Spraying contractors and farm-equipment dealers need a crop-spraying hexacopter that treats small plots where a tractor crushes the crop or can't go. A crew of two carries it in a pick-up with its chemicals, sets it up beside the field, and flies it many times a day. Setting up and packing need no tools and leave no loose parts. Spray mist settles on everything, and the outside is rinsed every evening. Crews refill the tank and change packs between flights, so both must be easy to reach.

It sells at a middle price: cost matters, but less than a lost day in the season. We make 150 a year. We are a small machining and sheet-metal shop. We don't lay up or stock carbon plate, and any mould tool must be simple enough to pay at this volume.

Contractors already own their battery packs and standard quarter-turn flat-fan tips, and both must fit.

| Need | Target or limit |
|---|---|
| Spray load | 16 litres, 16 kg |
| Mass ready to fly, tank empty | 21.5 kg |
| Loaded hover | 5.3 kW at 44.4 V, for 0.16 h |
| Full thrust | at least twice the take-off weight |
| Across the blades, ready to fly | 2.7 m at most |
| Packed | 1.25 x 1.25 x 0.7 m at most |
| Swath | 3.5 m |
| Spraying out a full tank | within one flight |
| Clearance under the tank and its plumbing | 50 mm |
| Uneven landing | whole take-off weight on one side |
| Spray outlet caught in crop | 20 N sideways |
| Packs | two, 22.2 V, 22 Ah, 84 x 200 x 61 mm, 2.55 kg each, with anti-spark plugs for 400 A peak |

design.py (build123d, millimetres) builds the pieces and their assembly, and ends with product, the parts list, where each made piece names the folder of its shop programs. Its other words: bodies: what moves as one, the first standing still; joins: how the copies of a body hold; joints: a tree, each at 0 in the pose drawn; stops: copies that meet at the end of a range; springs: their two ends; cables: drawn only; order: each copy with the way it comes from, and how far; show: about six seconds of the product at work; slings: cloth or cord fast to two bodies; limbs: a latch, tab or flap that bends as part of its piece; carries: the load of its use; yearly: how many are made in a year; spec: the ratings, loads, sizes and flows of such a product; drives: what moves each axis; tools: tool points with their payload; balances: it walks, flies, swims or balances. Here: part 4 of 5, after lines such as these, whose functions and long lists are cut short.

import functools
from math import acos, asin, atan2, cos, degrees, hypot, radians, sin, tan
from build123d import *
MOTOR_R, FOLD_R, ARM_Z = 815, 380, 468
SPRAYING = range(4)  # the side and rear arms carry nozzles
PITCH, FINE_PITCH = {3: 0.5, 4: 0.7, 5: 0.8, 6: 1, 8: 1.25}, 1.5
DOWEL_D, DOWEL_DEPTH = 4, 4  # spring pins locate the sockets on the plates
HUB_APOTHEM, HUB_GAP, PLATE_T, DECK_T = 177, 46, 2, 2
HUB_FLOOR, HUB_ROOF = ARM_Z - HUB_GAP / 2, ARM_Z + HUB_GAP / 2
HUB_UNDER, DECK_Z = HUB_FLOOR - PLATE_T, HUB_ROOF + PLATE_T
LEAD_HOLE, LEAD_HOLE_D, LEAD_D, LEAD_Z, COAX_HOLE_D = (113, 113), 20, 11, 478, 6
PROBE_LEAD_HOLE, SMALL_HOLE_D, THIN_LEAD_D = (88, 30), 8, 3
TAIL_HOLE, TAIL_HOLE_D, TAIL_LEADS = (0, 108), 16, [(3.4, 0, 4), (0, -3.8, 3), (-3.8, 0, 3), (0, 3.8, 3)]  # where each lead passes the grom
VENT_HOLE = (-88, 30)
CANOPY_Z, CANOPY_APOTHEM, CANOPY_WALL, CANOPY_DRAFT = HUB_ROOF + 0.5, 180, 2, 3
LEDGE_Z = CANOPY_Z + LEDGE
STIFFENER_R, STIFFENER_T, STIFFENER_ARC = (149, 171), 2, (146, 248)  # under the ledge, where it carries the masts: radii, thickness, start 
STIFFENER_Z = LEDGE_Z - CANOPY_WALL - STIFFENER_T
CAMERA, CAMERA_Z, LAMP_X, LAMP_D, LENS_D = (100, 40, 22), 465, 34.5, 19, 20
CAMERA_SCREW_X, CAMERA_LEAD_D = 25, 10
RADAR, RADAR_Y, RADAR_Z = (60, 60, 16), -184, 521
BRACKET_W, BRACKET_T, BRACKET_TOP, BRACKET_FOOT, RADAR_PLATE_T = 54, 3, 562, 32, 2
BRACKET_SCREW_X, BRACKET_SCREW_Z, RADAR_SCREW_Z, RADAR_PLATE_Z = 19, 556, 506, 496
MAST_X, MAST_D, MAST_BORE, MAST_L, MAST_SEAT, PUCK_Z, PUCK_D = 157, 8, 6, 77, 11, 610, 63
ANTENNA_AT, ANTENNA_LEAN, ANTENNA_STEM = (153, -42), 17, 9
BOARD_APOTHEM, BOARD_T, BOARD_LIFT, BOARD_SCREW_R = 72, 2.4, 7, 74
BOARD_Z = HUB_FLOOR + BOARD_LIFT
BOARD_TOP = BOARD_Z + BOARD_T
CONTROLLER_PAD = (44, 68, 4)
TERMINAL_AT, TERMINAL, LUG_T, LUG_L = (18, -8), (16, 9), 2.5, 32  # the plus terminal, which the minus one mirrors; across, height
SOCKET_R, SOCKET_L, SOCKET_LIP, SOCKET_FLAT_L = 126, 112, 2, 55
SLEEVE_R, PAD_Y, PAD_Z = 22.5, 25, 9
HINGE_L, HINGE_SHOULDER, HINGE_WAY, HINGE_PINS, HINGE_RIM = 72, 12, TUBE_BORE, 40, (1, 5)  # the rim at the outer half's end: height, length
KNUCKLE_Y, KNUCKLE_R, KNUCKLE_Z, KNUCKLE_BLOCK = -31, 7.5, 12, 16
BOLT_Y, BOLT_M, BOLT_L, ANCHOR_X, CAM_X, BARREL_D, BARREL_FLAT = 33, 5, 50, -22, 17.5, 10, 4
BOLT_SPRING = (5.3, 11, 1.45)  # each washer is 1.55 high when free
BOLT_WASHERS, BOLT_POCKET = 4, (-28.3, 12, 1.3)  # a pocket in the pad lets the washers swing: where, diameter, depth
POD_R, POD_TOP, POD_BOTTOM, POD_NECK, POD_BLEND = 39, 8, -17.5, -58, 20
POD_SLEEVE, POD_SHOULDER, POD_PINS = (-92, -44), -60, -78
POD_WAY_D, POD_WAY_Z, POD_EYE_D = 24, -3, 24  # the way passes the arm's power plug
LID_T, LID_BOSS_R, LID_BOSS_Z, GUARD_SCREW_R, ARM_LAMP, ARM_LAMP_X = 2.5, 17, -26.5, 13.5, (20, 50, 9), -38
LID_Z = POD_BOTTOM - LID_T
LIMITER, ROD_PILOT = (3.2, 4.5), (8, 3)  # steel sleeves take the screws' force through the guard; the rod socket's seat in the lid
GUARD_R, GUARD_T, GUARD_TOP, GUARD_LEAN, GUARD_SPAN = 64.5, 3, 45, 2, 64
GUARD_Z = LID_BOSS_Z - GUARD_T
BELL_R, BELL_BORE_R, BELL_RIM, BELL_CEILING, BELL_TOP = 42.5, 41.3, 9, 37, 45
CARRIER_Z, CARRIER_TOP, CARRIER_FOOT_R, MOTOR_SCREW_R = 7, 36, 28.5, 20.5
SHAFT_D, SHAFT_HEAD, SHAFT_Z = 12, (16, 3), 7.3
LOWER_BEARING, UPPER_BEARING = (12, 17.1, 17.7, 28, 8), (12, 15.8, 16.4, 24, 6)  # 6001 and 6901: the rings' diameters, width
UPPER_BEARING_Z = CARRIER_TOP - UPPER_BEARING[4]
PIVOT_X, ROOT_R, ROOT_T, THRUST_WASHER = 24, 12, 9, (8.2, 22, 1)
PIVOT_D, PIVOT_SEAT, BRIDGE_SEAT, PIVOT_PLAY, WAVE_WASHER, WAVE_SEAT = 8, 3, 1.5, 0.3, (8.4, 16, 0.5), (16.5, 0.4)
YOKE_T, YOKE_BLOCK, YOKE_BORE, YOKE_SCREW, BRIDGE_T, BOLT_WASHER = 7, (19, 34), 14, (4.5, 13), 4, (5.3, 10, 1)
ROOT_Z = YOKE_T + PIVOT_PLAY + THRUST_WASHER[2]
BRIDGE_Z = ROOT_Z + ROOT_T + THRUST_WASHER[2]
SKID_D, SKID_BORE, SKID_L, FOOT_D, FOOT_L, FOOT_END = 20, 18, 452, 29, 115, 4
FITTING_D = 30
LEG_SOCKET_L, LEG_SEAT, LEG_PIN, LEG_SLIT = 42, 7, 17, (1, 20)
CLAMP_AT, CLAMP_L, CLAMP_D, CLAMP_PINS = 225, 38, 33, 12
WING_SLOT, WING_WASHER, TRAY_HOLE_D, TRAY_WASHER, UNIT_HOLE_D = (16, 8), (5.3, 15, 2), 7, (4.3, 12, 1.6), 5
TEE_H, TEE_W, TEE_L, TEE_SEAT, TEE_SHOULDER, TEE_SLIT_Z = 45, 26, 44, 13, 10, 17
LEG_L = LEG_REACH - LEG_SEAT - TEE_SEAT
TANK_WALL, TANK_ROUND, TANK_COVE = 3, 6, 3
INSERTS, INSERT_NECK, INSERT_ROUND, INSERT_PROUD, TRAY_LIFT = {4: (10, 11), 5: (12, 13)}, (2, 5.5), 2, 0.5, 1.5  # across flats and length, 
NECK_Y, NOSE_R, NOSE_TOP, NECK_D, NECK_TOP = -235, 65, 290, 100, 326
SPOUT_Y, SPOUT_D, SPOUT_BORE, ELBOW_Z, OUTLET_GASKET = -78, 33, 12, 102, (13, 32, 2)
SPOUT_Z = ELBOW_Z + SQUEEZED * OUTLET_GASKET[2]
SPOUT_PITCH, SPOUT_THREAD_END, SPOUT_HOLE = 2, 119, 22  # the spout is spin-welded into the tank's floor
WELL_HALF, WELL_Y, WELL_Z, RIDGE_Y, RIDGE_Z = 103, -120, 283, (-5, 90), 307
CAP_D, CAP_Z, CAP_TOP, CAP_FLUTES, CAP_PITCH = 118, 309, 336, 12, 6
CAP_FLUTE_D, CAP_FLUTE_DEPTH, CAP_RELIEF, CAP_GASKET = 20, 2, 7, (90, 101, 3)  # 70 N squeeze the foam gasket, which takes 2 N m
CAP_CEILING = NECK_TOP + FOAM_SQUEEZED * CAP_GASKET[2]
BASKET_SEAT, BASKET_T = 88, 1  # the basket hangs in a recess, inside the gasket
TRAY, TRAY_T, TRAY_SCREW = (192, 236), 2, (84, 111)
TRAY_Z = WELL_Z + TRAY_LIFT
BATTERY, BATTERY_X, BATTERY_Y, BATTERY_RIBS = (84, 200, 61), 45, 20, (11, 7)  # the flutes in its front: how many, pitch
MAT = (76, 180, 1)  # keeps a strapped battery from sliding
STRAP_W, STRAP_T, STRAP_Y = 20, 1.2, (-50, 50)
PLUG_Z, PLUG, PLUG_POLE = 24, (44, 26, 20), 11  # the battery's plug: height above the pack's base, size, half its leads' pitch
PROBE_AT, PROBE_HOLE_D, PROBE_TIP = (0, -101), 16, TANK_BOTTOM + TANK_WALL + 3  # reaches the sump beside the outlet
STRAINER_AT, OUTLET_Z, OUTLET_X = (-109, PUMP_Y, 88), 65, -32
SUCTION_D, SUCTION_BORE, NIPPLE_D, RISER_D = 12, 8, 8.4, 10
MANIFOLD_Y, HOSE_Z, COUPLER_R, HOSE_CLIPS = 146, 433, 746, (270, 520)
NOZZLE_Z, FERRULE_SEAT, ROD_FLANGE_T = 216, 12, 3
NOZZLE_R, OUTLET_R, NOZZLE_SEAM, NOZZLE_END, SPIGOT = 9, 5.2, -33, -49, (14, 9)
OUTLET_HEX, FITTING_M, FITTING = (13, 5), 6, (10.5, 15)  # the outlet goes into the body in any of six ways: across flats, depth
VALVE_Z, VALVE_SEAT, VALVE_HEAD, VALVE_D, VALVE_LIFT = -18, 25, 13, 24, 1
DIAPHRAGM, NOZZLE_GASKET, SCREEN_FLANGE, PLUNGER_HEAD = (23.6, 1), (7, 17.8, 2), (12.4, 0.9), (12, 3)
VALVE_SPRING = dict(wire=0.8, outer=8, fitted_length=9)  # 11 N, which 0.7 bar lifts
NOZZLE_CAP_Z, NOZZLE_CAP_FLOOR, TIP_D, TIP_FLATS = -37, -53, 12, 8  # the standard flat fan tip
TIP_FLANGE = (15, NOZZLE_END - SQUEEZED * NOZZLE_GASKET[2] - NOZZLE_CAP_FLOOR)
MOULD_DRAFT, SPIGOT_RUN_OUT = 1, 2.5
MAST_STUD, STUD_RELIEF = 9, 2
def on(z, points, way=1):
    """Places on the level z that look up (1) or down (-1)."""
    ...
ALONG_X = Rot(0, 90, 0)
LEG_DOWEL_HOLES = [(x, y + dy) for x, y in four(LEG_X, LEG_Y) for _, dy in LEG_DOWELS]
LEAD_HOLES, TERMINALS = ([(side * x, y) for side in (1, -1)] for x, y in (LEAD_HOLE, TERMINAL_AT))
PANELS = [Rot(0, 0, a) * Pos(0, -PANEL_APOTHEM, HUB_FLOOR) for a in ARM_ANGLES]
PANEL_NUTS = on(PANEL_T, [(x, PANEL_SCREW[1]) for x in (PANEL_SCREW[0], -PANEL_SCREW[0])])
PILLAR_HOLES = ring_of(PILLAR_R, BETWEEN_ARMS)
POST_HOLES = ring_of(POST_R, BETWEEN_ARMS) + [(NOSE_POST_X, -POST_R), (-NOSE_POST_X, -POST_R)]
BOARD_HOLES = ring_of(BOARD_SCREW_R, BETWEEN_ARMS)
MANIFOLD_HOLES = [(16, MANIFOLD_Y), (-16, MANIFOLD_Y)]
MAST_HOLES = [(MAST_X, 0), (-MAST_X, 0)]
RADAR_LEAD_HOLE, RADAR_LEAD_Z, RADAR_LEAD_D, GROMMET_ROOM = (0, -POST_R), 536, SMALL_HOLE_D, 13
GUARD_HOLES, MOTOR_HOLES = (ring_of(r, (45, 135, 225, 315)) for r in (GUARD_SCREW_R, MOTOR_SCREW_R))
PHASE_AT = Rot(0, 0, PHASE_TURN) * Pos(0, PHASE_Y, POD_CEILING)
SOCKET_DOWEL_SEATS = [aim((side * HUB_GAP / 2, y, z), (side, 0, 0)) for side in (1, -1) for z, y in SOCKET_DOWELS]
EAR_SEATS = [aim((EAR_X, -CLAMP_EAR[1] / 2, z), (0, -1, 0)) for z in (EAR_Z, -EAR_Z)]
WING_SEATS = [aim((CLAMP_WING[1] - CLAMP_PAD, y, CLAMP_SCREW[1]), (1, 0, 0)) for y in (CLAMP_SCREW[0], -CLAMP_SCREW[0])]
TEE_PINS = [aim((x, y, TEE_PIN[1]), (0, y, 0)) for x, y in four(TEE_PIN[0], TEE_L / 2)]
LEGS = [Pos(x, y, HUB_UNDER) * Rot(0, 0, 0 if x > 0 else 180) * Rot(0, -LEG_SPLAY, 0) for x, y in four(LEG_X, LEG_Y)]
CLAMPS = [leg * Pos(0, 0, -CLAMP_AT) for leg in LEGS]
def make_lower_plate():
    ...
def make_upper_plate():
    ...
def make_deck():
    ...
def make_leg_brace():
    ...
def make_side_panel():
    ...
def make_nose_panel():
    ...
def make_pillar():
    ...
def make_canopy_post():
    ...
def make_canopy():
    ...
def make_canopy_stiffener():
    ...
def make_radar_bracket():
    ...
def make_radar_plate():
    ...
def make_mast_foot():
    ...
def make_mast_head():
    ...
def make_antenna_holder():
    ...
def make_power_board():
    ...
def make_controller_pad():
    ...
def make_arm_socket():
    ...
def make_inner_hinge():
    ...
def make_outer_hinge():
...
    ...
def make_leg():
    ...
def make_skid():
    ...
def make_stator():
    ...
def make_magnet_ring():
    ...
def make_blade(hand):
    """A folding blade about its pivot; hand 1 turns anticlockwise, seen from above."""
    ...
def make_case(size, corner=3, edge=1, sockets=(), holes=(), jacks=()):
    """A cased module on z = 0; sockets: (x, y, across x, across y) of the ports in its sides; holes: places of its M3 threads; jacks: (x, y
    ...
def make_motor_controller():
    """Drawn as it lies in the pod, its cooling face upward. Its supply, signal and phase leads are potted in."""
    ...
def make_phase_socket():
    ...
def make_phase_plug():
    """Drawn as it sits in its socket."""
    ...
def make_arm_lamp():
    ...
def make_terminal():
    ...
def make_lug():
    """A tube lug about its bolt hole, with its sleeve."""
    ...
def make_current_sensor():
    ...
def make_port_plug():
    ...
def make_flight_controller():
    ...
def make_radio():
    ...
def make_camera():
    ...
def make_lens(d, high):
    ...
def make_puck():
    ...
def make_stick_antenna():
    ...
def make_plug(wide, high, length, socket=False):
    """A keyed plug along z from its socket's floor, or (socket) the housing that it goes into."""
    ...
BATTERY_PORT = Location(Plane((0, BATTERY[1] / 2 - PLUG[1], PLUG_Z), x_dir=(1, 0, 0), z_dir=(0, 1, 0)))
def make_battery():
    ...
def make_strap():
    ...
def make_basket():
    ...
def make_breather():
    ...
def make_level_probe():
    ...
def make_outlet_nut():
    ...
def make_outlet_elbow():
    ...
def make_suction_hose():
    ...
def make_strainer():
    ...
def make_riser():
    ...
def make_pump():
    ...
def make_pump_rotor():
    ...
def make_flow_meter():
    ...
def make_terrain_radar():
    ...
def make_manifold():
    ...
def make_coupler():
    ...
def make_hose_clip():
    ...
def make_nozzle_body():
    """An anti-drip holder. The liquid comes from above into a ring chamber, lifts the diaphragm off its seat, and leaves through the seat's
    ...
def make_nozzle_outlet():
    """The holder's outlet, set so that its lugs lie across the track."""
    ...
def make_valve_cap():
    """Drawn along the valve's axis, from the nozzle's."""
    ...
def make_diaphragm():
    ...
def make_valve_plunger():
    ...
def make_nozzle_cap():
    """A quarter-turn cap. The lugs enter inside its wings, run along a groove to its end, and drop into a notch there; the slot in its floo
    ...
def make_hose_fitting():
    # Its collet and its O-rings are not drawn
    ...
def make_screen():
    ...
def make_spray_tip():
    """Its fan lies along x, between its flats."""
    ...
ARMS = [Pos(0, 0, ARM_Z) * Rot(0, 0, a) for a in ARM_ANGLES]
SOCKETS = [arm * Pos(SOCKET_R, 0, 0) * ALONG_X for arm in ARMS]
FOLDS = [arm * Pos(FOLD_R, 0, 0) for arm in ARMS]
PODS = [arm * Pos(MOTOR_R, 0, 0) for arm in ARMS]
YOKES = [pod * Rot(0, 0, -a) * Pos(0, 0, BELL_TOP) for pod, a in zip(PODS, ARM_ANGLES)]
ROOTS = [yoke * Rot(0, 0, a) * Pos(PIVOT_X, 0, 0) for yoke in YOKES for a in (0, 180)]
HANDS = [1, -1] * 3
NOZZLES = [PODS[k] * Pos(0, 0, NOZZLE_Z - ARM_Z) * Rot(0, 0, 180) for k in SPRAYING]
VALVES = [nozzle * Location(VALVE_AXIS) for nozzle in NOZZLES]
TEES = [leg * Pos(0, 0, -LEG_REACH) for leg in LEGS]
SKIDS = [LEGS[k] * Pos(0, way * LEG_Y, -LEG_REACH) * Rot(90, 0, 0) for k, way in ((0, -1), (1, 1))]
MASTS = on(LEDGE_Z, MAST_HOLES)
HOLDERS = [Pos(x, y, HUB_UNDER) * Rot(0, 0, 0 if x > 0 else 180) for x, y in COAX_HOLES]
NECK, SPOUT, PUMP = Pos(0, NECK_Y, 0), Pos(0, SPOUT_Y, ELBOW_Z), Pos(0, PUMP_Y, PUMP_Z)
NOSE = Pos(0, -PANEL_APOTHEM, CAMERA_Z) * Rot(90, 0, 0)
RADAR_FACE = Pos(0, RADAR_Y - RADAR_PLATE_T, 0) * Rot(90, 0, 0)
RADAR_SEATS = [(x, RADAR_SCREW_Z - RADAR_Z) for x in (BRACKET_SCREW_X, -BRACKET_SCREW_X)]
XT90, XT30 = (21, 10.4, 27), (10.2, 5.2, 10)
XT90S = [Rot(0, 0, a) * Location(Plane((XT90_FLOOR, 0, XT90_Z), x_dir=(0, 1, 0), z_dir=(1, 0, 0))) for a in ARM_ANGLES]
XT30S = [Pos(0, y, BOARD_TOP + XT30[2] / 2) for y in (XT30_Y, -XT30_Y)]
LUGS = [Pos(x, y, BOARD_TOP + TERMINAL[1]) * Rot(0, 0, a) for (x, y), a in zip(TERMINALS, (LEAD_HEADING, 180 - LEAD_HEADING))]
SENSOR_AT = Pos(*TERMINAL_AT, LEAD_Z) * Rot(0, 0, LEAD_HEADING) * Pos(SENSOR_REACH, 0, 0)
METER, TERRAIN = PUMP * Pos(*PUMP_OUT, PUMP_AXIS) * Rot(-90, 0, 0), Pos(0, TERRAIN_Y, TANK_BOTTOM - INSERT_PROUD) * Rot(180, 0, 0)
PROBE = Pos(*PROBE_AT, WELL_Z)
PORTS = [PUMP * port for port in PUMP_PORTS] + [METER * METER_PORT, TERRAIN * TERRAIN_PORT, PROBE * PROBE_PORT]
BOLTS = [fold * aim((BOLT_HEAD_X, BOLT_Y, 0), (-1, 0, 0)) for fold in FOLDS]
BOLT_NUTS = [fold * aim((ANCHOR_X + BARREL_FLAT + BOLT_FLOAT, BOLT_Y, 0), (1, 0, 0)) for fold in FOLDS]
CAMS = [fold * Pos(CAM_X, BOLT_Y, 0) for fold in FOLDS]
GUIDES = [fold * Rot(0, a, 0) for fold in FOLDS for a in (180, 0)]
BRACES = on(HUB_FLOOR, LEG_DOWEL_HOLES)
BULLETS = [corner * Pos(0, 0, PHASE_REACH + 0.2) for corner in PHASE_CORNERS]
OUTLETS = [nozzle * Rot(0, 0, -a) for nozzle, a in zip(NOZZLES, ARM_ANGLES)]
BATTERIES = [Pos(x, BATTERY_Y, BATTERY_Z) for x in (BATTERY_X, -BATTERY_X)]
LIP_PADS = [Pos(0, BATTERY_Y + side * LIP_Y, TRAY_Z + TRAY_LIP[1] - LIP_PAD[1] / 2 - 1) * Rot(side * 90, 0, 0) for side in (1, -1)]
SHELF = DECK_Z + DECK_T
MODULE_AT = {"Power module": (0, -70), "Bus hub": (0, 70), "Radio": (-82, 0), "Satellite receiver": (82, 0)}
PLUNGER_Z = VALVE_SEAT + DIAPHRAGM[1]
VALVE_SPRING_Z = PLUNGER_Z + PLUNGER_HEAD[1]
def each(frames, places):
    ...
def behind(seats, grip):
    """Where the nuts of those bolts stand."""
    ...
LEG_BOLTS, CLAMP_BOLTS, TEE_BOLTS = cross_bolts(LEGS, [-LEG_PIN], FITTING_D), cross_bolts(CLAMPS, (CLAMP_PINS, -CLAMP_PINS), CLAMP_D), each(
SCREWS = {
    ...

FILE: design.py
    "Clamp pinch screw": ("ISO4762 M3x12", each(CLAMPS, EAR_SEATS)),
    "Tank bolt": ("ISO4762 M5x16", each(CLAMPS, [seat * Pos(0, 0, WING_WASHER[2]) for seat in WING_SEATS])),
    "Tee bolt": ("ISO4762 M3x35", TEE_BOLTS),
    "Tee pin screw": ("ISO7380 M3x12", each(TEES, TEE_PINS)),
    "Tray screw": ("ISO7380 M4x12", on(TRAY_Z + TRAY_T + TRAY_WASHER[2], TRAY_HOLES)),
    "Pump screw": ("ISO4762 M4x12", each(PUMP_INSERTS, [Pos(0, 0, 4)])),
    "Terrain radar screw": ("ISO4762 M4x12", each(TERRAIN_INSERTS, [Pos(0, 0, 4)])),
}
NUTS = {"Leg nut": behind(LEG_BOLTS, FITTING_D), "Clamp nut": behind(CLAMP_BOLTS, CLAMP_D), "Tee nut": behind(TEE_BOLTS, TEE_W)}
BLADE_NUTS = each(ROOTS, on(0, [(0, 0)], -1))

SOCKET_DOWEL_PLACES, LEG_DOWEL_PLACES = each(SOCKETS, SOCKET_DOWEL_SEATS), on(HUB_UNDER, LEG_DOWEL_HOLES)


def copies(places, piece):
    return [place * piece for place in places]


def screws(name):
    return copies(SCREWS[name][1], make_screw(SCREWS[name][0]))


if __name__ == "__main__":
    lock_nut, large_lock_nut = make_nut(3, 5.5, 2.4, 1.6), make_nut(5, 8, 4.7, 1.5)
    assembly = Compound(children=[
        Pos(0, 0, HUB_UNDER) * make_lower_plate(),  # Lower plate-1
        Pos(0, 0, HUB_ROOF) * make_upper_plate(),  # Upper plate-1
        Pos(0, 0, DECK_Z) * make_deck(),  # Deck-1
        PANELS[0] * make_nose_panel(),  # Nose panel-1
        *copies(PANELS[1:], make_side_panel()),  # Side panel
        *copies(each(PANELS, PANEL_NUTS), make_clinch_nut()),  # Panel nut
        *copies(PANELS, make_panel_tape()),  # Panel tape
        Pos(0, 0, DECK_Z) * make_canopy_seal(),  # Canopy seal-1
        *copies(on(HUB_FLOOR, PILLAR_HOLES), make_pillar()),  # Pillar
        *copies(on(DECK_Z, POST_HOLES), make_canopy_post()),  # Canopy post
        Pos(0, 0, CANOPY_Z) * make_canopy(),  # Canopy-1
        Pos(0, 0, STIFFENER_Z) * make_canopy_stiffener(),  # Canopy stiffener-1
        Pos(*RADAR_LEAD_HOLE, LEDGE_Z - CANOPY_WALL) * make_grommet(RADAR_LEAD_D, [(0, 0, THIN_LEAD_D)], CANOPY_WALL, BRACKET_T + 1, STIFFENER_T + 1),  # Canopy grommet-1
        *copies(on(HUB_UNDER, LEAD_HOLES), make_grommet(LEAD_HOLE_D, [(0, 0, LEAD_D)])),  # Lead grommet
        Pos(*PROBE_LEAD_HOLE, HUB_UNDER) * make_grommet(SMALL_HOLE_D, [(0, 0, THIN_LEAD_D)]),  # Wire grommet-1
        Pos(*TAIL_HOLE, HUB_UNDER) * make_grommet(TAIL_HOLE_D, TAIL_LEADS),  # Tail grommet-1
        Pos(*VENT_HOLE, HUB_UNDER) * make_hub_vent(),  # Hub vent-1
        Pos(0, 0, BOARD_Z) * make_power_board(),  # Power board-1
        *copies(on(HUB_FLOOR, BOARD_HOLES), make_nut(3, 5.5, BOARD_LIFT)),  # Board spacer
        *copies(on(BOARD_TOP, TERMINALS), make_terminal()),  # Terminal
        *copies(LUGS, make_lug()),  # Cable lug
        SENSOR_AT * make_current_sensor(),  # Current sensor-1
        *copies(XT90S, make_plug(*XT90, True)),  # Arm power socket
        *copies(XT90S, make_plug(*XT90)),  # Arm power plug
        *copies(XT30S, make_plug(*XT30, True)),  # Auxiliary socket
        *copies(XT30S, make_plug(*XT30)),  # Auxiliary plug
        Pos(0, 0, SHELF) * make_controller_pad(),  # Controller pad-1
        Pos(0, 0, SHELF + CONTROLLER_PAD[2]) * make_flight_controller(),  # Flight controller-1
        Pos(*MODULE_AT["Power module"], SHELF) * make_case((54, 34, 15), sockets=[(0, 17, 10, 8), (27, 0, 8, 10)]),  # Power module-1
        Pos(*MODULE_AT["Bus hub"], SHELF) * make_case((56, 36, 14), sockets=[(0, -18, 10, 8)] + [(x, y, 8, 6) for x in (28, -28) for y in (-10, 0, 10)]),  # Bus hub-1
        Pos(*MODULE_AT["Radio"], SHELF) * make_radio(),  # Radio-1
        Pos(*MODULE_AT["Satellite receiver"], SHELF) * make_case((36, 54, 16), sockets=[(-18, 18, 8, 9)], jacks=[(18, 0, 0), (0, -27, -90)]),  # Satellite receiver-1
        NOSE * make_camera(),  # Camera-1
        NOSE * Pos(0, 0, CAMERA[2]) * make_lens(LENS_D, 7),  # Camera lens-1
        *copies(each([NOSE], on(CAMERA[2], [(LAMP_X, 0), (-LAMP_X, 0)])), make_lens(LAMP_D, 4)),  # Lamp lens
        Pos(0, RADAR_Y, LEDGE_Z) * make_radar_bracket(),  # Radar bracket-1
        RADAR_FACE * Pos(0, RADAR_PLATE_Z, -RADAR_PLATE_T) * make_radar_plate(),  # Radar plate-1
        RADAR_FACE * Pos(0, RADAR_Z, 0) * make_case(RADAR, 4, 1.5, holes=on(0, RADAR_SEATS, -1)),  # Obstacle radar-1
        *copies(MASTS, make_mast_foot()),  # Mast foot
        *copies(on(STIFFENER_Z, MAST_HOLES, -1), make_nut(8, 13, 4)),  # Mast nut
        *copies(on(LEDGE_Z + MAST_SEAT, MAST_HOLES), make_tube(MAST_D, MAST_BORE, MAST_L)),  # Mast
        *copies(on(PUCK_Z, MAST_HOLES), make_mast_head()),  # Mast head
        *copies(on(PUCK_Z, MAST_HOLES), make_puck()),  # Satellite antenna
        *copies(HOLDERS, make_antenna_holder()),  # Antenna holder
        *copies(each(HOLDERS, [Rot(0, -ANTENNA_LEAN, 0)]), make_stick_antenna()),  # Stick antenna
        Pos(0, MANIFOLD_Y, HUB_UNDER) * make_manifold(),  # Manifold-1
        *copies(SOCKETS, make_arm_socket()),  # Arm socket
        *copies(SOCKET_DOWEL_PLACES, make_dowel(PLATE_T)),  # Socket dowel
        *copies(SOCKETS, make_arm_bung()),  # Arm bung
        *copies(each(SOCKETS, [Pos(0, 0, SOCKET_LIP)]), make_stub()),  # Stub tube
        *copies(FOLDS, make_inner_hinge()),  # Inner hinge
        *copies(FOLDS, make_outer_hinge()),  # Outer hinge
        *copies(each(FOLDS, on(KNUCKLE_Z, [(0, KNUCKLE_Y)]) + on(-KNUCKLE_Z, [(0, KNUCKLE_Y)], -1)), make_bush()),  # Hinge bush
        *copies(each(FOLDS, [Pos(0, KNUCKLE_Y, 0)]), make_hinge_pin()),  # Hinge pin
        *copies(each(FOLDS, [Pos(0, KNUCKLE_Y, -SLEEVE_R - 0.85) * Rot(0, 0, -90)]), make_e_clip(6, 12, 0.7)),  # Hinge clip
        *copies(GUIDES, make_lead_guide()),  # Lead guide
        *copies(CAMS, make_latch()),  # Latch
        *copies(CAMS, make_cam_pin()),  # Cam pin
        *copies(each(FOLDS, [Pos(ANCHOR_X, BOLT_Y, 0)]), make_latch_pin()),  # Latch pin
        *copies(each(BOLTS, [Pos(0, 0, -n * BOLT_SPRING[2]) for n in range(BOLT_WASHERS, 0, -1)]), make_bolt_spring()),  # Latch washer
        *copies(BOLT_NUTS, large_lock_nut),  # Latch nut
        *copies(FOLDS, make_latch_spring()),  # Latch spring
        *copies(each(FOLDS, [Pos(HINGE_SHOULDER, 0, 0) * ALONG_X]), make_outer_tube()),  # Outer tube
        *copies(PODS, make_pod()),  # Pod
        *copies(each(PODS, [Location(Plane((POD_SHOULDER, 0, POD_WAY_Z), x_dir=(0, 1, 0), z_dir=(1, 0, 0)))]), make_pod_bush()),  # Pod bush
        *copies(PODS, make_pod_lid()),  # Pod lid
        *copies(PODS, make_guard()),  # Guard
        *copies(each(PODS, on(GUARD_Z, GUARD_HOLES)), make_ring(LIMITER[0], LIMITER[1] + 0.04, GUARD_T)),  # Guard sleeve
        *copies(each(PODS, [Pos(POD_NECK + 0.2, 0, 0)]), make_arm_strap()),  # Arm strap
        *copies(PODS, make_motor_controller()),  # Motor controller
        *copies(each(PODS, BULLETS), make_phase_socket()),  # Phase socket
        *copies(each(PODS, BULLETS), make_phase_plug()),  # Phase plug
        *copies(each(PODS, [PHASE_AT]), make_phase_grommet()),  # Phase grommet
        *copies(each(PODS, [Pos(ARM_LAMP_X, 0, LID_Z)]), make_arm_lamp()),  # Arm lamp
        *copies(PODS, make_stator_carrier()),  # Stator carrier
        *copies(PODS, make_stator()),  # Stator
        *copies(PODS, make_magnet_ring()),  # Magnet ring
        *copies(each(PODS, [Pos(0, 0, CARRIER_Z)]), make_ring(*LOWER_BEARING[2:])),  # Lower bearing outer
        *copies(each(PODS, [Pos(0, 0, CARRIER_Z)]), make_ring(*LOWER_BEARING[:2], LOWER_BEARING[4])),  # Lower bearing inner
        *copies(each(PODS, [Pos(0, 0, UPPER_BEARING_Z)]), make_ring(*UPPER_BEARING[2:])),  # Upper bearing outer
        *copies(each(PODS, [Pos(0, 0, UPPER_BEARING_Z)]), make_ring(*UPPER_BEARING[:2], UPPER_BEARING[4])),  # Upper bearing inner
        *copies(PODS, make_bearing_spacer()),  # Bearing spacer
        *copies(each(PODS, [Pos(0, 0, CARRIER_TOP)]), make_ring(SHAFT_D + 0.1, 16, BELL_CEILING - CARRIER_TOP)),  # Shim
        *copies(PODS, make_motor_shaft()),  # Motor shaft
        *copies(PODS, make_shaft_retainer()),  # Shaft retainer
        *copies(each(YOKES, [Pos(0, 0, -BELL_TOP)]), make_bell()),  # Bell
        *copies(YOKES, make_yoke()),  # Yoke
        *copies(ROOTS, make_blade_sleeve()),  # Blade sleeve
        *copies(each(YOKES, [Pos(0, 0, BRIDGE_Z)]), make_yoke_bridge()),  # Yoke bridge
        *copies(each(ROOTS, [Pos(0, 0, YOKE_T - WAVE_SEAT[1])]), make_ring(*WAVE_WASHER)),  # Wave washer
        *copies(each(ROOTS, [Pos(0, 0, ROOT_Z - THRUST_WASHER[2]), Pos(0, 0, ROOT_Z + ROOT_T)]), make_ring(*THRUST_WASHER)),  # Blade washer
        *copies(each(ROOTS, [Pos(0, 0, BRIDGE_Z + BRIDGE_T)]), make_ring(*BOLT_WASHER)),  # Bolt washer
        *copies(BLADE_NUTS, large_lock_nut),  # Blade nut
        *copies([root * Pos(0, 0, ROOT_Z) for k, root in enumerate(ROOTS) if HANDS[k // 2] > 0], make_blade(1)),  # Blade CCW
        *copies([root * Pos(0, 0, ROOT_Z) for k, root in enumerate(ROOTS) if HANDS[k // 2] < 0], make_blade(-1)),  # Blade CW
        *copies(LEGS, make_leg_socket()),  # Leg socket
        *copies(LEG_DOWEL_PLACES, make_dowel(PLATE_T + DOWEL_DEPTH)),  # Leg dowel
        *copies(BRACES, make_leg_brace()),  # Leg brace
        *copies(each(LEGS, [Pos(0, 0, -LEG_SEAT - LEG_L)]), make_leg()),  # Leg
        *copies(CLAMPS, make_tank_clamp()),  # Tank clamp
        *copies(each(CLAMPS, WING_SEATS), make_ring(*WING_WASHER)),  # Tank washer
        *copies(TEES, make_skid_tee()),  # Skid tee
        *copies(each(SKIDS, [Pos(0, 0, -SKID_L / 2)]), make_skid()),  # Skid
        *copies(each(SKIDS, on(SKID_L / 2, [(0, 0)], -1) + on(-SKID_L / 2, [(0, 0)])), make_skid_sleeve()),  # Skid sleeve
        make_tank(),  # Tank-1
        *copies(SMALL_INSERTS, make_tank_insert(4)),  # Tank insert M4
        *copies(LARGE_INSERTS, make_tank_insert(5)),  # Tank insert M5
        NECK * make_filler_neck(),  # Filler neck-1
        Pos(0, SPOUT_Y, 0) * make_tank_spout(),  # Tank spout-1
        NECK * make_tank_cap(),  # Tank cap-1
        NECK * Pos(0, 0, (NECK_TOP + CAP_CEILING - CAP_GASKET[2]) / 2) * make_cap_gasket(),  # Cap gasket-1
        NECK * make_cap_tether(),  # Cap tether-1
        NECK * Pos(0, 0, CAP_TOP + 2) * make_breather(),  # Breather-1
        NECK * Pos(0, 0, NECK_TOP - BASKET_T) * make_basket(),  # Filler basket-1
        Pos(*PROBE_AT, WELL_Z - TANK_WALL) * make_grommet(PROBE_HOLE_D, [(0, 0, PROBE_HOLE_D - 4)], TANK_WALL),  # Probe grommet-1
        PROBE * make_level_probe(),  # Level probe-1
        *copies(PORTS, make_port_plug()),  # Sealed plug
        Pos(0, BATTERY_Y, TRAY_Z) * make_battery_tray(),  # Battery tray-1
        *copies(on(TRAY_Z + TRAY_T, TRAY_HOLES), make_ring(*TRAY_WASHER)),  # Tray washer
        *copies(LIP_PADS, make_lip_pad()),  # Lip pad
        *copies(each(BATTERIES, [Pos(0, 0, -MAT[2])]), make_battery_mat()),  # Battery mat
        *copies(BATTERIES, make_battery()),  # Battery
        *copies(each(BATTERIES, [BATTERY_PORT]), make_plug(PLUG[0], PLUG[2], 2 * PLUG[1])),  # Battery plug
        *copies([Pos(0, BATTERY_Y + y, TRAY_Z) for y in STRAP_Y], make_strap()),  # Battery strap
        SPOUT * Pos(0, 0, -0.2) * make_outlet_gasket(),  # Outlet gasket-1
        SPOUT * make_outlet_elbow(),  # Outlet elbow-1
        SPOUT * make_outlet_nut(),  # Outlet nut-1
        make_suction_hose(),  # Suction hose-1
        Pos(*STRAINER_AT) * make_strainer(),  # Line strainer-1
        Pos(*STRAINER_AT) * make_riser(),  # Pump elbow-1
        PUMP * make_pump(),  # Pump-1
        PUMP * make_pump_rotor(),  # Pump rotor-1
        METER * make_flow_meter(),  # Flow meter-1
        TERRAIN * make_terrain_radar(),  # Terrain radar-1
        *copies([ARMS[k] * Pos(r, 0, 0) for k in SPRAYING for r in HOSE_CLIPS], make_hose_clip()),  # Hose clip
        *copies([ARMS[k] * Pos(COUPLER_R, 0, HOSE_Z - ARM_Z) * ALONG_X for k in SPRAYING], make_coupler()),  # Hose coupler
        *copies([PODS[k] * Pos(0, 0, GUARD_Z) for k in SPRAYING], make_rod_socket()),  # Rod socket
        *copies(each(NOZZLES, [Pos(0, 0, FERRULE_SEAT)]), make_drop_rod()),  # Drop rod
        *copies(NOZZLES, make_rod_ferrule()),  # Rod ferrule
        *copies(NOZZLES, make_nozzle_body()),  # Nozzle body
        *copies(OUTLETS, make_nozzle_outlet()),  # Nozzle outlet
        *copies(NOZZLES, make_hose_fitting()),  # Hose fitting
        *copies(each(VALVES, [Pos(0, 0, VALVE_SEAT)]), make_diaphragm()),  # Diaphragm
        *copies(each(VALVES, [Pos(0, 0, PLUNGER_Z)]), make_valve_plunger()),  # Valve plunger
        *copies(each(VALVES, [Pos(0, 0, VALVE_SPRING_Z)]), coil(VALVE_SPRING)),  # Valve spring
        *copies(VALVES, make_valve_cap()),  # Valve cap
        *copies(each(NOZZLES, [Pos(0, 0, NOZZLE_END)]), make_screen()),  # Nozzle screen
        *copies(each(NOZZLES, [Pos(0, 0, NOZZLE_CAP_FLOOR + TIP_FLANGE[1] - 0.2)]), make_ring(*NOZZLE_GASKET)),  # Nozzle gasket
        *copies(each(OUTLETS, [Pos(0, 0, NOZZLE_CAP_FLOOR)]), make_spray_tip()),  # Spray tip
        *copies(OUTLETS, make_nozzle_cap()),  # Nozzle cap
        *screws("Lower socket screw"),  # Lower socket screw
        *screws("Upper socket screw"),  # Upper socket screw
        *screws("Socket pin screw"),  # Socket pin screw
        *screws("Inner hinge screw"),  # Inner hinge screw
        *screws("Outer hinge screw"),  # Outer hinge screw
        *screws("Latch screw"),  # Latch screw
        *screws("Leaf screw"),  # Leaf screw
        *screws("Pod pin screw"),  # Pod pin screw
        *screws("Pod crown screw"),  # Pod crown screw
        *screws("Motor screw"),  # Motor screw
        *screws("Shaft screw"),  # Shaft screw
        *screws("Lid screw"),  # Lid screw
        *screws("Controller screw"),  # Controller screw
        *screws("Guard screw"),  # Guard screw
        *screws("Rod socket screw"),  # Rod socket screw
        *screws("Yoke screw"),  # Yoke screw
        *screws("Blade bolt"),  # Blade bolt
        *screws("Panel screw"),  # Panel screw
        *screws("Pillar screw"),  # Pillar screw
        *screws("Deck screw"),  # Deck screw
        *screws("Board spacer screw"),  # Board spacer screw
        *screws("Board screw"),  # Board screw
        *screws("Terminal screw"),  # Terminal screw
        *screws("Post screw"),  # Post screw
        *screws("Canopy screw"),  # Canopy screw
        *screws("Camera screw"),  # Camera screw
        *screws("Radar screw"),  # Radar screw
        *screws("Radar plate screw"),  # Radar plate screw
        *screws("Holder screw"),  # Holder screw
        *screws("Manifold screw"),  # Manifold screw
        *screws("Leg socket screw"),  # Leg socket screw
        *screws("Leg bolt"),  # Leg bolt
        *screws("Clamp bolt"),  # Clamp bolt
        *screws("Clamp pinch screw"),  # Clamp pinch screw
        *screws("Tank bolt"),  # Tank bolt
        *screws("Tee bolt"),  # Tee bolt
        *screws("Tee pin screw"),  # Tee pin screw
        *screws("Tray screw"),  # Tray screw
        *screws("Pump screw"),  # Pump screw
        *screws("Terrain radar screw"),  # Terrain radar screw
        *copies(NUTS["Leg nut"], lock_nut),  # Leg nut
        *copies(NUTS["Clamp nut"], lock_nut),  # Clamp nut
        *copies(NUTS["Tee nut"], lock_nut),  # Tee nut
    ])


# ---------------------------------------------------------------- the product
def made(name, material, finish, **more):
    return {name: {"folder": name.lower().replace(" ", "_"), "material": material, "finish": finish, **more}}


def bought(name, what, material, finish, grams, **more):
    return {name: {"bought": what, "material": material, "finish": finish, "grams": grams, **more}}


def standard(name, what, **more):
    return {name: {"bought": what, **more}}


def thread(male, d, pitch, start, end):
    return {"male": male, "d": d, "pitch": pitch, "from": list(start), "to": list(end)}


def axial(male, d, pitch, z0, z1):
    return thread(male, d, pitch, (0, 0, z0), (0, 0, z1))


def tapped(places, m, depth):
    return [thread(False, m, PITCH[m], spot(place), spot(place, (0, 0, -depth))) for place in places]


def spot(frame, point=(0, 0, 0)):
    return [round(v, 3) for v in (frame * Pos(*point)).position]


def way(frame, direction=(0, 0, 1)):
    return [round(v, 5) + 0.0 for v in (frame * Pos(*direction)).position - frame.position]


def of(name, k=0, count=1):
    """The names of the copies that belong to arm, leg or nozzle k, which has count of them."""
    return [f"{name}-{k * count + n + 1}" for n in range(count)]


def one(name, k=0):
    return f"{name}-{k + 1}"


def guard_screws(k):
    """The screws that hold arm k's guard: their name, set and number. On a spraying arm they hold the rod socket too."""
    return ("Rod socket screw", k, 4) if k in SPRAYING else ("Guard screw", k - len(SPRAYING), 4)


def blade(k, side):
    return f"Blade {'CCW' if HANDS[k] > 0 else 'CW'}-{k // 2 * 2 + side + 1}"


AL6061, AL7075, AL5052, STAINLESS, LAMINATE, CARBON = "aluminium 6061-T6", "aluminium 7075-T6", "aluminium 5052-H32", "stainless steel 303", "phenolic laminate", "carbon fibre"
RED, BLACK, GREEN, WEAVE, CASE = "#b0282a anodised", "#17181b anodised", "#4c9a45 plastic", "#24272d plastic", "#1c1d20 plastic"
MOTOR_KIT, PUMP_UNIT = "frameless outer-rotor motor 75 x 22, 36 slots, 42 poles, 100 rpm/V, 12S, 80 A peak", "diaphragm pump with brushless motor, 44 to 60 V 150 W, 5 L/min, 3.5 bar, IP67"
CAMERA_UNIT, OUTLET_UNIT = "camera module 720p with two 4 W lamps, 12 V", "tank outlet elbow M33 x 2 with union nut, for 12 mm hose"
NOZZLE_UNIT = "anti-drip nozzle holder M14 x 1.5 with diaphragm check valve 0.7 bar and quarter-turn outlet"
LOWER_UNIT, UPPER_UNIT = (f"sealed stainless ball bearing S{size}-2RS C3 with waterproof grease" for size in (6001, 6901))
PHASE_UNIT = "gold-plated 4 mm bullet connector in insulating sleeves, 80 A"
RUSTLESS = {"material": "stainless steel A2", "finish": "stainless steel"}

PIECES = {
    **made("Lower plate", AL6061, BLACK), **made("Upper plate", AL6061, BLACK), **made("Leg brace", AL6061, "aluminium"), **made("Deck", LAMINATE, WEAVE),
    **made("Side panel", AL5052, BLACK), **made("Nose panel", AL5052, BLACK), **made("Pillar", AL6061, "aluminium"), **made("Canopy post", AL6061, "aluminium"),
    **made("Canopy", "ASA", "#c23a42 plastic"), **made("Canopy stiffener", AL5052, "aluminium"), **made("Radar bracket", AL5052, BLACK), **made("Radar plate", AL5052, BLACK),
    **made("Mast foot", AL6061, BLACK, threads=[axial(True, 8, PITCH[8], -MAST_STUD, -STUD_RELIEF)]), **made("Mast head", AL6061, BLACK), **made("Antenna holder", "PA12", "#22386e plastic"),
    **made("Power board", "FR4", "black plastic"), **made("Controller pad", "foam", "dark grey foam"),
    **made("Arm socket", AL6061, RED), **made("Inner hinge", AL7075, BLACK), **made("Outer hinge", AL7075, BLACK), **made("Latch", AL7075, BLACK),
    **made("Hinge pin", STAINLESS, "stainless steel"), **made("Latch pin", STAINLESS, "stainless steel"), **made("Cam pin", STAINLESS, "stainless steel"),
    **made("Latch spring", "stainless spring steel 301", "stainless steel"), **made("Lead guide", "ABS", CASE),
    **made("Pod", AL6061, BLACK), **made("Pod lid", AL6061, BLACK), **made("Guard", "PA6-GF30", CASE),
    **made("Stator carrier", AL6061, BLACK), **made("Bell", AL7075, "#26272a anodised"), **made("Motor shaft", STAINLESS, "stainless steel"),
    **made("Bearing spacer", AL7075, "aluminium"), **made("Shaft retainer", STAINLESS, "stainless steel"),
    **made("Yoke", AL7075, "aluminium"), **made("Blade sleeve", STAINLESS, "stainless steel"), **made("Yoke bridge", AL7075, "aluminium"),
    **made("Leg socket", AL6061, RED), **made("Tank clamp", AL6061, RED), **made("Skid tee", AL6061, RED), **made("Skid sleeve", "rubber EPDM", "#2e3238 rubber"),
    **made("Tank", "HDPE", "#c3c7ce plastic"), **made("Tank spout", "HDPE", "#c3c7ce plastic", threads=[axial(True, SPOUT_D, SPOUT_PITCH, SPOUT_Z, SPOUT_THREAD_END)]),
    **made("Filler neck", "HDPE", "#c3c7ce plastic", threads=[axial(True, NECK_D, CAP_PITCH, NECK_TOP, CAP_Z - 1)]),
    **made("Tank cap", "PP", CASE, threads=[axial(False, NECK_D, CAP_PITCH, CAP_Z, CAP_CEILING - CAP_RELIEF)]),
    **made("Cap gasket", "foam", "dark grey foam"), **made("Outlet gasket", "rubber FKM", "black rubber"),
    **made("Battery tray", AL5052, BLACK), **made("Battery mat", "rubber EPDM", "black rubber"), **made("Lip pad", "rubber EPDM", "black rubber"),
    **made("Rod socket", AL6061, "#33373e anodised"), **made("Drop rod", AL6061, "#33373e anodised"),
    **made("Rod ferrule", AL6061, "#33373e anodised", threads=[axial(False, SPIGOT[0], FINE_PITCH, SPIGOT_RUN_OUT, FERRULE_SEAT)]),
    **bought("Nozzle body", NOZZLE_UNIT, "PP", GREEN, 12, threads=[axial(True, SPIGOT[0], FINE_PITCH, SPIGOT[1], SPIGOT_RUN_OUT), axial(False, FITTING_M, PITCH[FITTING_M], SPIGOT[1], 0)]),
    **bought("Nozzle outlet", NOZZLE_UNIT, "PP", GREEN, 3), **bought("Valve cap", NOZZLE_UNIT, "PP", GREEN, 5), **bought("Diaphragm", NOZZLE_UNIT, "rubber FKM", "black rubber", 0.8),
    **bought("Valve plunger", NOZZLE_UNIT, "acetal", "white plastic", 0.7), **bought("Valve spring", NOZZLE_UNIT, "stainless steel 304", "stainless steel", 0.5),
    **bought("Nozzle cap", "quarter-turn nozzle cap for flat fan tips", "PP", GREEN, 4), **bought("Nozzle gasket", "seat gasket for quarter-turn nozzle caps", "rubber FKM", "black rubber", 0.8),
    **bought("Stub tube", "ground carbon fibre tube 40 x 37, cut and drilled", CARBON, WEAVE, 67), **bought("Outer tube", "ground carbon fibre tube 40 x 37, long, cut and drilled", CARBON, WEAVE, 102),
    **bought("Leg", "ground carbon fibre tube 25 x 22, cut and drilled", CARBON, WEAVE, 74), **bought("Skid", "ground carbon fibre tube 20 x 18, cut and drilled", CARBON, WEAVE, 42),
    **bought("Mast", "roll-wrapped carbon fibre tube 8 x 6", CARBON, WEAVE, 3),
    **bought("Stator", MOTOR_KIT, "copper", "copper", 280), **bought("Magnet ring", MOTOR_KIT, "steel", "steel", 140),

    **bought("Lower bearing outer", LOWER_UNIT, "stainless steel 440C", "stainless steel", 15), **bought("Lower bearing inner", LOWER_UNIT, "stainless steel 440C", "stainless steel", 7),
    **bought("Upper bearing outer", UPPER_UNIT, "stainless steel 440C", "stainless steel", 7), **bought("Upper bearing inner", UPPER_UNIT, "stainless steel 440C", "stainless steel", 4),
    **bought("Shim", "shim ring 12 x 16 x 1", "stainless steel", "stainless steel", 0.7),
    **bought("Motor controller", "potted motor controller 12S, 60 A steady and 80 A for 10 s, 66 x 40 x 18, with flying leads", "aluminium", CASE, 85),
    **bought("Phase socket", PHASE_UNIT, "brass", CASE, 1.2), **bought("Phase plug", PHASE_UNIT, "brass", CASE, 1.2),
    **bought("Phase grommet", "slit oval grommet 20 x 7.5", "silicone", "black rubber", 0.4), **bought("Arm lamp", "sealed LED position lamp 12 V 1 W", "PC", CASE, 9),
    **bought("Arm strap", "hook-and-loop strap 10 x 400", "fabric", "#2a2c30 fabric", 2.5, flexible=True),
    **bought("Arm bung", "slit closed-cell foam bung 37 that grips three leads", "foam", "dark grey foam", 2),
    **bought("Latch washer", "conical spring washer DIN 6796 M5", "stainless steel", "stainless steel", 0.7), **standard("Latch nut", "ISO7040 M5", **RUSTLESS),
    **bought("Guard sleeve", "compression limiter M3, 4.5 x 3", "stainless steel", "stainless steel", 0.2),
    **bought("Tank washer", "thick washer DIN 7349 M5", "stainless steel A2", "stainless steel", 2.4), **bought("Tray washer", "thick washer DIN 7349 M4", "stainless steel A2", "stainless steel", 1.2),
    **bought("Socket dowel", "spring pin ISO 8752 4 x 6", "stainless steel A2", "stainless steel", 0.4), **bought("Leg dowel", "spring pin ISO 8752 4 x 10", "stainless steel A2", "stainless steel", 0.6),
    **bought("Blade CCW", "folding propeller blade 30 x 9 inch, anticlockwise", "carbon-filled nylon", "#2b3038 plastic", 80),
    **bought("Blade CW", "folding propeller blade 30 x 9 inch, clockwise", "carbon-filled nylon", "#2b3038 plastic", 80),
    **bought("Blade washer", "thrust washer 8 x 22 x 1", "acetal", "white plastic", 0.5), **bought("Hinge bush", "PTFE-lined flanged bush 8 x 10 x 9.5", "bronze", "bronze", 2.5),
    **standard("Wave washer", "DIN137 M8", **RUSTLESS), **standard("Bolt washer", "ISO7089 M5", **RUSTLESS), **standard("Blade nut", "ISO7040 M5", **RUSTLESS),
    **standard("Hinge clip", "DIN6799 6", **RUSTLESS),
    **standard("Mast nut", "ISO4035 M8", **RUSTLESS), **standard("Panel nut", "CLINCH M3", **RUSTLESS),
    **bought("Lead grommet", "slit sealing grommet 20 for an 11 mm lead", "rubber EPDM", "black rubber", 2),
    **bought("Wire grommet", "slit sealing grommet 8 for a 3 mm lead", "rubber EPDM", "black rubber", 0.4),
    **bought("Tail grommet", "slit sealing grommet 16 for four leads", "rubber EPDM", "black rubber", 1.4),
    **bought("Canopy grommet", "slit sealing grommet 8 for a 3 mm lead, tall", "rubber EPDM", "black rubber", 0.6), **bought("Pod bush", "slit strain-relief grommet 24 for three leads", "rubber EPDM", "black rubber", 3.5),
    **bought("Hub vent", "snap-in membrane vent 8 mm, IP67", "TPE", CASE, 0.4), **bought("Canopy seal", "self-adhesive EPDM foam strip 4 x 5", "foam", "dark grey foam", 5),
    **bought("Panel tape", "self-adhesive EPDM foam tape 1.5 thick, cut from the roll", "foam", "dark grey foam", 1),
    **bought("Board spacer", "hexagon spacer M3 x 7", "brass", "brass", 1, threads=[axial(False, 3, PITCH[3], 0, BOARD_LIFT)]),
    **bought("Arm power socket", "XT90PW board socket 90 A", "PA6", "#e8b81c plastic", 9), **bought("Arm power plug", "XT90 plug 90 A", "PA6", "#e8b81c plastic", 7),
    **bought("Terminal", "board power terminal M6, 400 A", "brass", "tin", 15, threads=[axial(False, 6, PITCH[6], TERMINAL[1], 0)]),
    **bought("Cable lug", "tube lug M6 for 25 mm2", "copper", "tin", 9), **bought("Current sensor", "split-core Hall current sensor 400 A with CAN output, 5 V", "PA6", CASE, 15),
    **bought("Sealed plug", "sealed keyed plug M8, IP67", "TPU", CASE, 2),
    **bought("Auxiliary socket", "XT30UPB board socket 15 A", "PA6", "#e8b81c plastic", 1), **bought("Auxiliary plug", "XT30 plug 15 A", "PA6", "#e8b81c plastic", 1),
    **bought("Flight controller", "flight controller with two inertial units and barometer, 5 V 3 W", "aluminium", "#3a3c40 paint", 90),
    **bought("Power module", "power module 12S to 5 V 3 A and 12 V 3 A", "aluminium", "#3a3c40 paint", 45), **bought("Bus hub", "CAN and serial bus hub 12 V", "ABS", CASE, 30),
    **bought("Radio", "2.4 GHz control and video radio with fan, 12 V 5 W", "aluminium", CASE, 60), **bought("Satellite receiver", "two-antenna satellite receiver 5 V 1 W", "ABS", CASE, 35),
    **bought("Satellite antenna", "satellite antenna puck, 63 mm, lead with 3.5 mm MMCX plug", "ABS", "#2b2e33 plastic", 40), **bought("Stick antenna", "2.4 GHz stick antenna, lead with 3.5 mm MMCX plug", "TPE", "#26272a plastic", 16),
    **bought("Camera", CAMERA_UNIT, "ABS", "#18244a plastic", 65, threads=tapped(on(0, [(CAMERA_SCREW_X, 0), (-CAMERA_SCREW_X, 0)], -1), 3, 7)),
    **bought("Camera lens", CAMERA_UNIT, "glass", "#33415c plastic", 4), **bought("Lamp lens", CAMERA_UNIT, "PC", "#e6ebf2 plastic", 1),
    **bought("Obstacle radar", "obstacle radar 24 GHz, 12 V 2 W, IP67", "PC", "#838b98 plastic", 75, threads=tapped(on(0, RADAR_SEATS, -1), 3, 7)),
    **bought("Terrain radar", "terrain radar 24 GHz, 12 V 1.5 W, IP67", "PC", CASE, 80),
    **bought("Battery", "lithium polymer pack 6S 22.2 V 22 Ah 25 C with protection and thermistor", "lithium polymer", "#3c424a plastic", 2550),
    **bought("Battery plug", "anti-spark battery plug, two poles of 400 A peak and 200 A steady", "PA6", CASE, 70),
    **bought("Battery strap", "hook-and-loop battery strap 20 mm", "fabric", "#2a2c30 fabric", 10, flexible=True),
    **bought("Tank insert M4", "closed-end hexagon insert M4 for rotational moulding", "aluminium", "aluminium", 1.7, threads=[axial(False, 4, PITCH[4], 0, 1.5 - INSERTS[4][1])]),
    **bought("Tank insert M5", "closed-end hexagon insert M5 for rotational moulding", "aluminium", "aluminium", 3, threads=[axial(False, 5, PITCH[5], 0, 1.5 - INSERTS[5][1])]),
    **bought("Breather", "tank breather M8", "PP", CASE, 2, threads=[axial(True, 8, PITCH[8], 0, -9)]),
    **bought("Filler basket", "filler strainer basket for a 100 mm neck", "PP", "white plastic", 16),
    **bought("Cap tether", "rubber cap tether band with two eyes", "rubber EPDM", "#1c1d20 rubber", 7),
    **bought("Level probe", "capacitive level probe 5 V, 150 long", "PP", CASE, 22), **bought("Probe grommet", "sealing grommet 16 x 12 for 3 mm", "rubber FKM", "black rubber", 1),
    **bought("Outlet elbow", OUTLET_UNIT, "PP", CASE, 12), **bought("Outlet nut", OUTLET_UNIT, "PP", CASE, 14, threads=[axial(False, SPOUT_D, SPOUT_PITCH, 14, 0)]),
    **bought("Suction hose", "suction hose 12 x 8", "rubber NBR", "black rubber", 18, tube=SUCTION_D),
    **bought("Line strainer", "line strainer, 50 mesh, 8 mm barb, 10 mm push-in port", "PP", CASE, 22),
    **bought("Pump elbow", "stem elbow 10 mm", "acetal", "#565c66 plastic", 5), **bought("Pump", PUMP_UNIT, "PA6-GF30", CASE, 288), **bought("Pump rotor", PUMP_UNIT, "steel", "steel", 100),
    **bought("Flow meter", "turbine flow meter 0.3 to 6 L/min, 5 V", "acetal", CASE, 35),
    **bought("Manifold", "push-in manifold, 8 mm to four of 6 mm", "acetal", CASE, 32, threads=tapped(on(0, [(x, 0) for x, _ in MANIFOLD_HOLES]), 3, 9)),
    **bought("Hose coupler", "push-in hose coupler 6 mm", "acetal", "#2b2e33 plastic", 3), **bought("Hose clip", "cable tie with hose eye", "PA6", CASE, 1.5, flexible=True),
    **bought("Hose fitting", "push-in fitting M6 for 6 mm hose", "stainless steel", "stainless steel", 4, threads=[axial(True, FITTING_M, PITCH[FITTING_M], SPIGOT[1] - 5, SPIGOT[1])]),
    **bought("Nozzle screen", "nozzle screen, 100 mesh", "PP", "stainless steel", 1),
    **bought("Spray tip", "flat fan spray tip 110-015, ceramic orifice", "acetal", GREEN, 2),
    **{name: {"bought": what, **RUSTLESS} for name, (what, _) in SCREWS.items()}, **{name: {"bought": "ISO10511 M3", **RUSTLESS} for name in NUTS},
}

NOZZLE_HOLDER = ("Nozzle body", "Nozzle outlet", "Diaphragm", "Valve spring", "Valve cap")
DROP_ROD = ("Rod socket", "Drop rod", "Rod ferrule", *NOZZLE_HOLDER, "Hose fitting", "Nozzle screen", "Nozzle gasket", "Spray tip", "Nozzle cap", "Hose coupler")
GROMMETS = [*of("Lead grommet", 0, 2), "Wire grommet-1", "Tail grommet-1", "Hub vent-1"]
TANK_INSERTS = of("Tank insert M4", 0, len(SMALL_INSERTS)) + of("Tank insert M5", 0, len(LARGE_INSERTS))
PLUGGED = ("Pump-1", "Pump-1", "Flow meter-1", "Terrain radar-1", "Level probe-1")
# A hose coupler is listed with its rod, but hangs between its two hoses
BODIES, JOINTS, STOPS, LIMBS, SPRINGS, DRIVES = {"frame": ["Lower plate-1"]}, [], [], [], [], []
#   glue: the pads, the modules, the mats, the seals, the current sensor, the lamps and the antenna pucks stick by adhesive tape
#   press: plugs hold by their contacts, push-in fittings by their collets, hoses by barbs, and rubber by being stretched or squeezed
#   weld: neck and spout are spun into the tank until they melt; snap: a nozzle cap's notches drop over their lugs
JOINS = [
    ["Controller pad-1", "Deck-1", "glue"], ["Flight controller-1", "Controller pad-1", "glue"], *[[one(name), "Deck-1", "glue"] for name in MODULE_AT],
    *[[name, "Lower plate-1", "snap"] for name in GROMMETS], ["Canopy seal-1", "Upper plate-1", "glue"], ["Current sensor-1", "Upper plate-1", "glue"],
    *[[one("Sealed plug", k), unit, "press"] for k, unit in enumerate(PLUGGED)],
    ["Probe grommet-1", "Tank-1", "snap"], ["Level probe-1", "Probe grommet-1", "press"], ["Canopy grommet-1", "Canopy-1", "snap"],
    ["Suction hose-1", "Outlet elbow-1", "press"], ["Suction hose-1", "Line strainer-1", "press"], ["Pump elbow-1", "Line strainer-1", "press"], ["Pump elbow-1", "Pump-1", "press"],
    ["Flow meter-1", "Pump-1", "press"], ["Filler neck-1", "Tank-1", "weld"], ["Tank spout-1", "Tank-1", "weld"], ["Filler basket-1", "Filler neck-1", "rests"],
]
for k in range(2):
    JOINS += [[one("Mast", k), one("Mast foot", k), "glue"], [one("Mast", k), one("Mast head", k), "glue"], [one("Satellite antenna", k), one("Mast head", k), "glue"],
              [one("Stick antenna", k), one("Antenna holder", k), "press"], [one("Auxiliary socket", k), "Power board-1", "solder"], [one("Auxiliary plug", k), one("Auxiliary socket", k), "press"],
              [one("Battery plug", k), one("Battery", k), "press"], *[[one("Battery strap", k), name, "tie"] for name in ("Battery-1", "Battery-2", "Battery tray-1")],
              [one("Terminal", k), "Power board-1", "solder"], [one("Lip pad", k), "Battery tray-1", "glue"],
              [one("Battery mat", k), "Battery tray-1", "glue"], *[[name, one("Skid", k), "press"] for name in of("Skid sleeve", k, 2)]]
for k in range(4):
    JOINS += [[one("Tank clamp", k), one("Leg", k), "clamp"], [one("Skid tee", k), one("Leg", k), "clamp"], [one("Leg", k), one("Leg socket", k), "glue"],
              *[[name, one("Leg socket", k), "press"] for name in of("Leg dowel", k, 2)]]
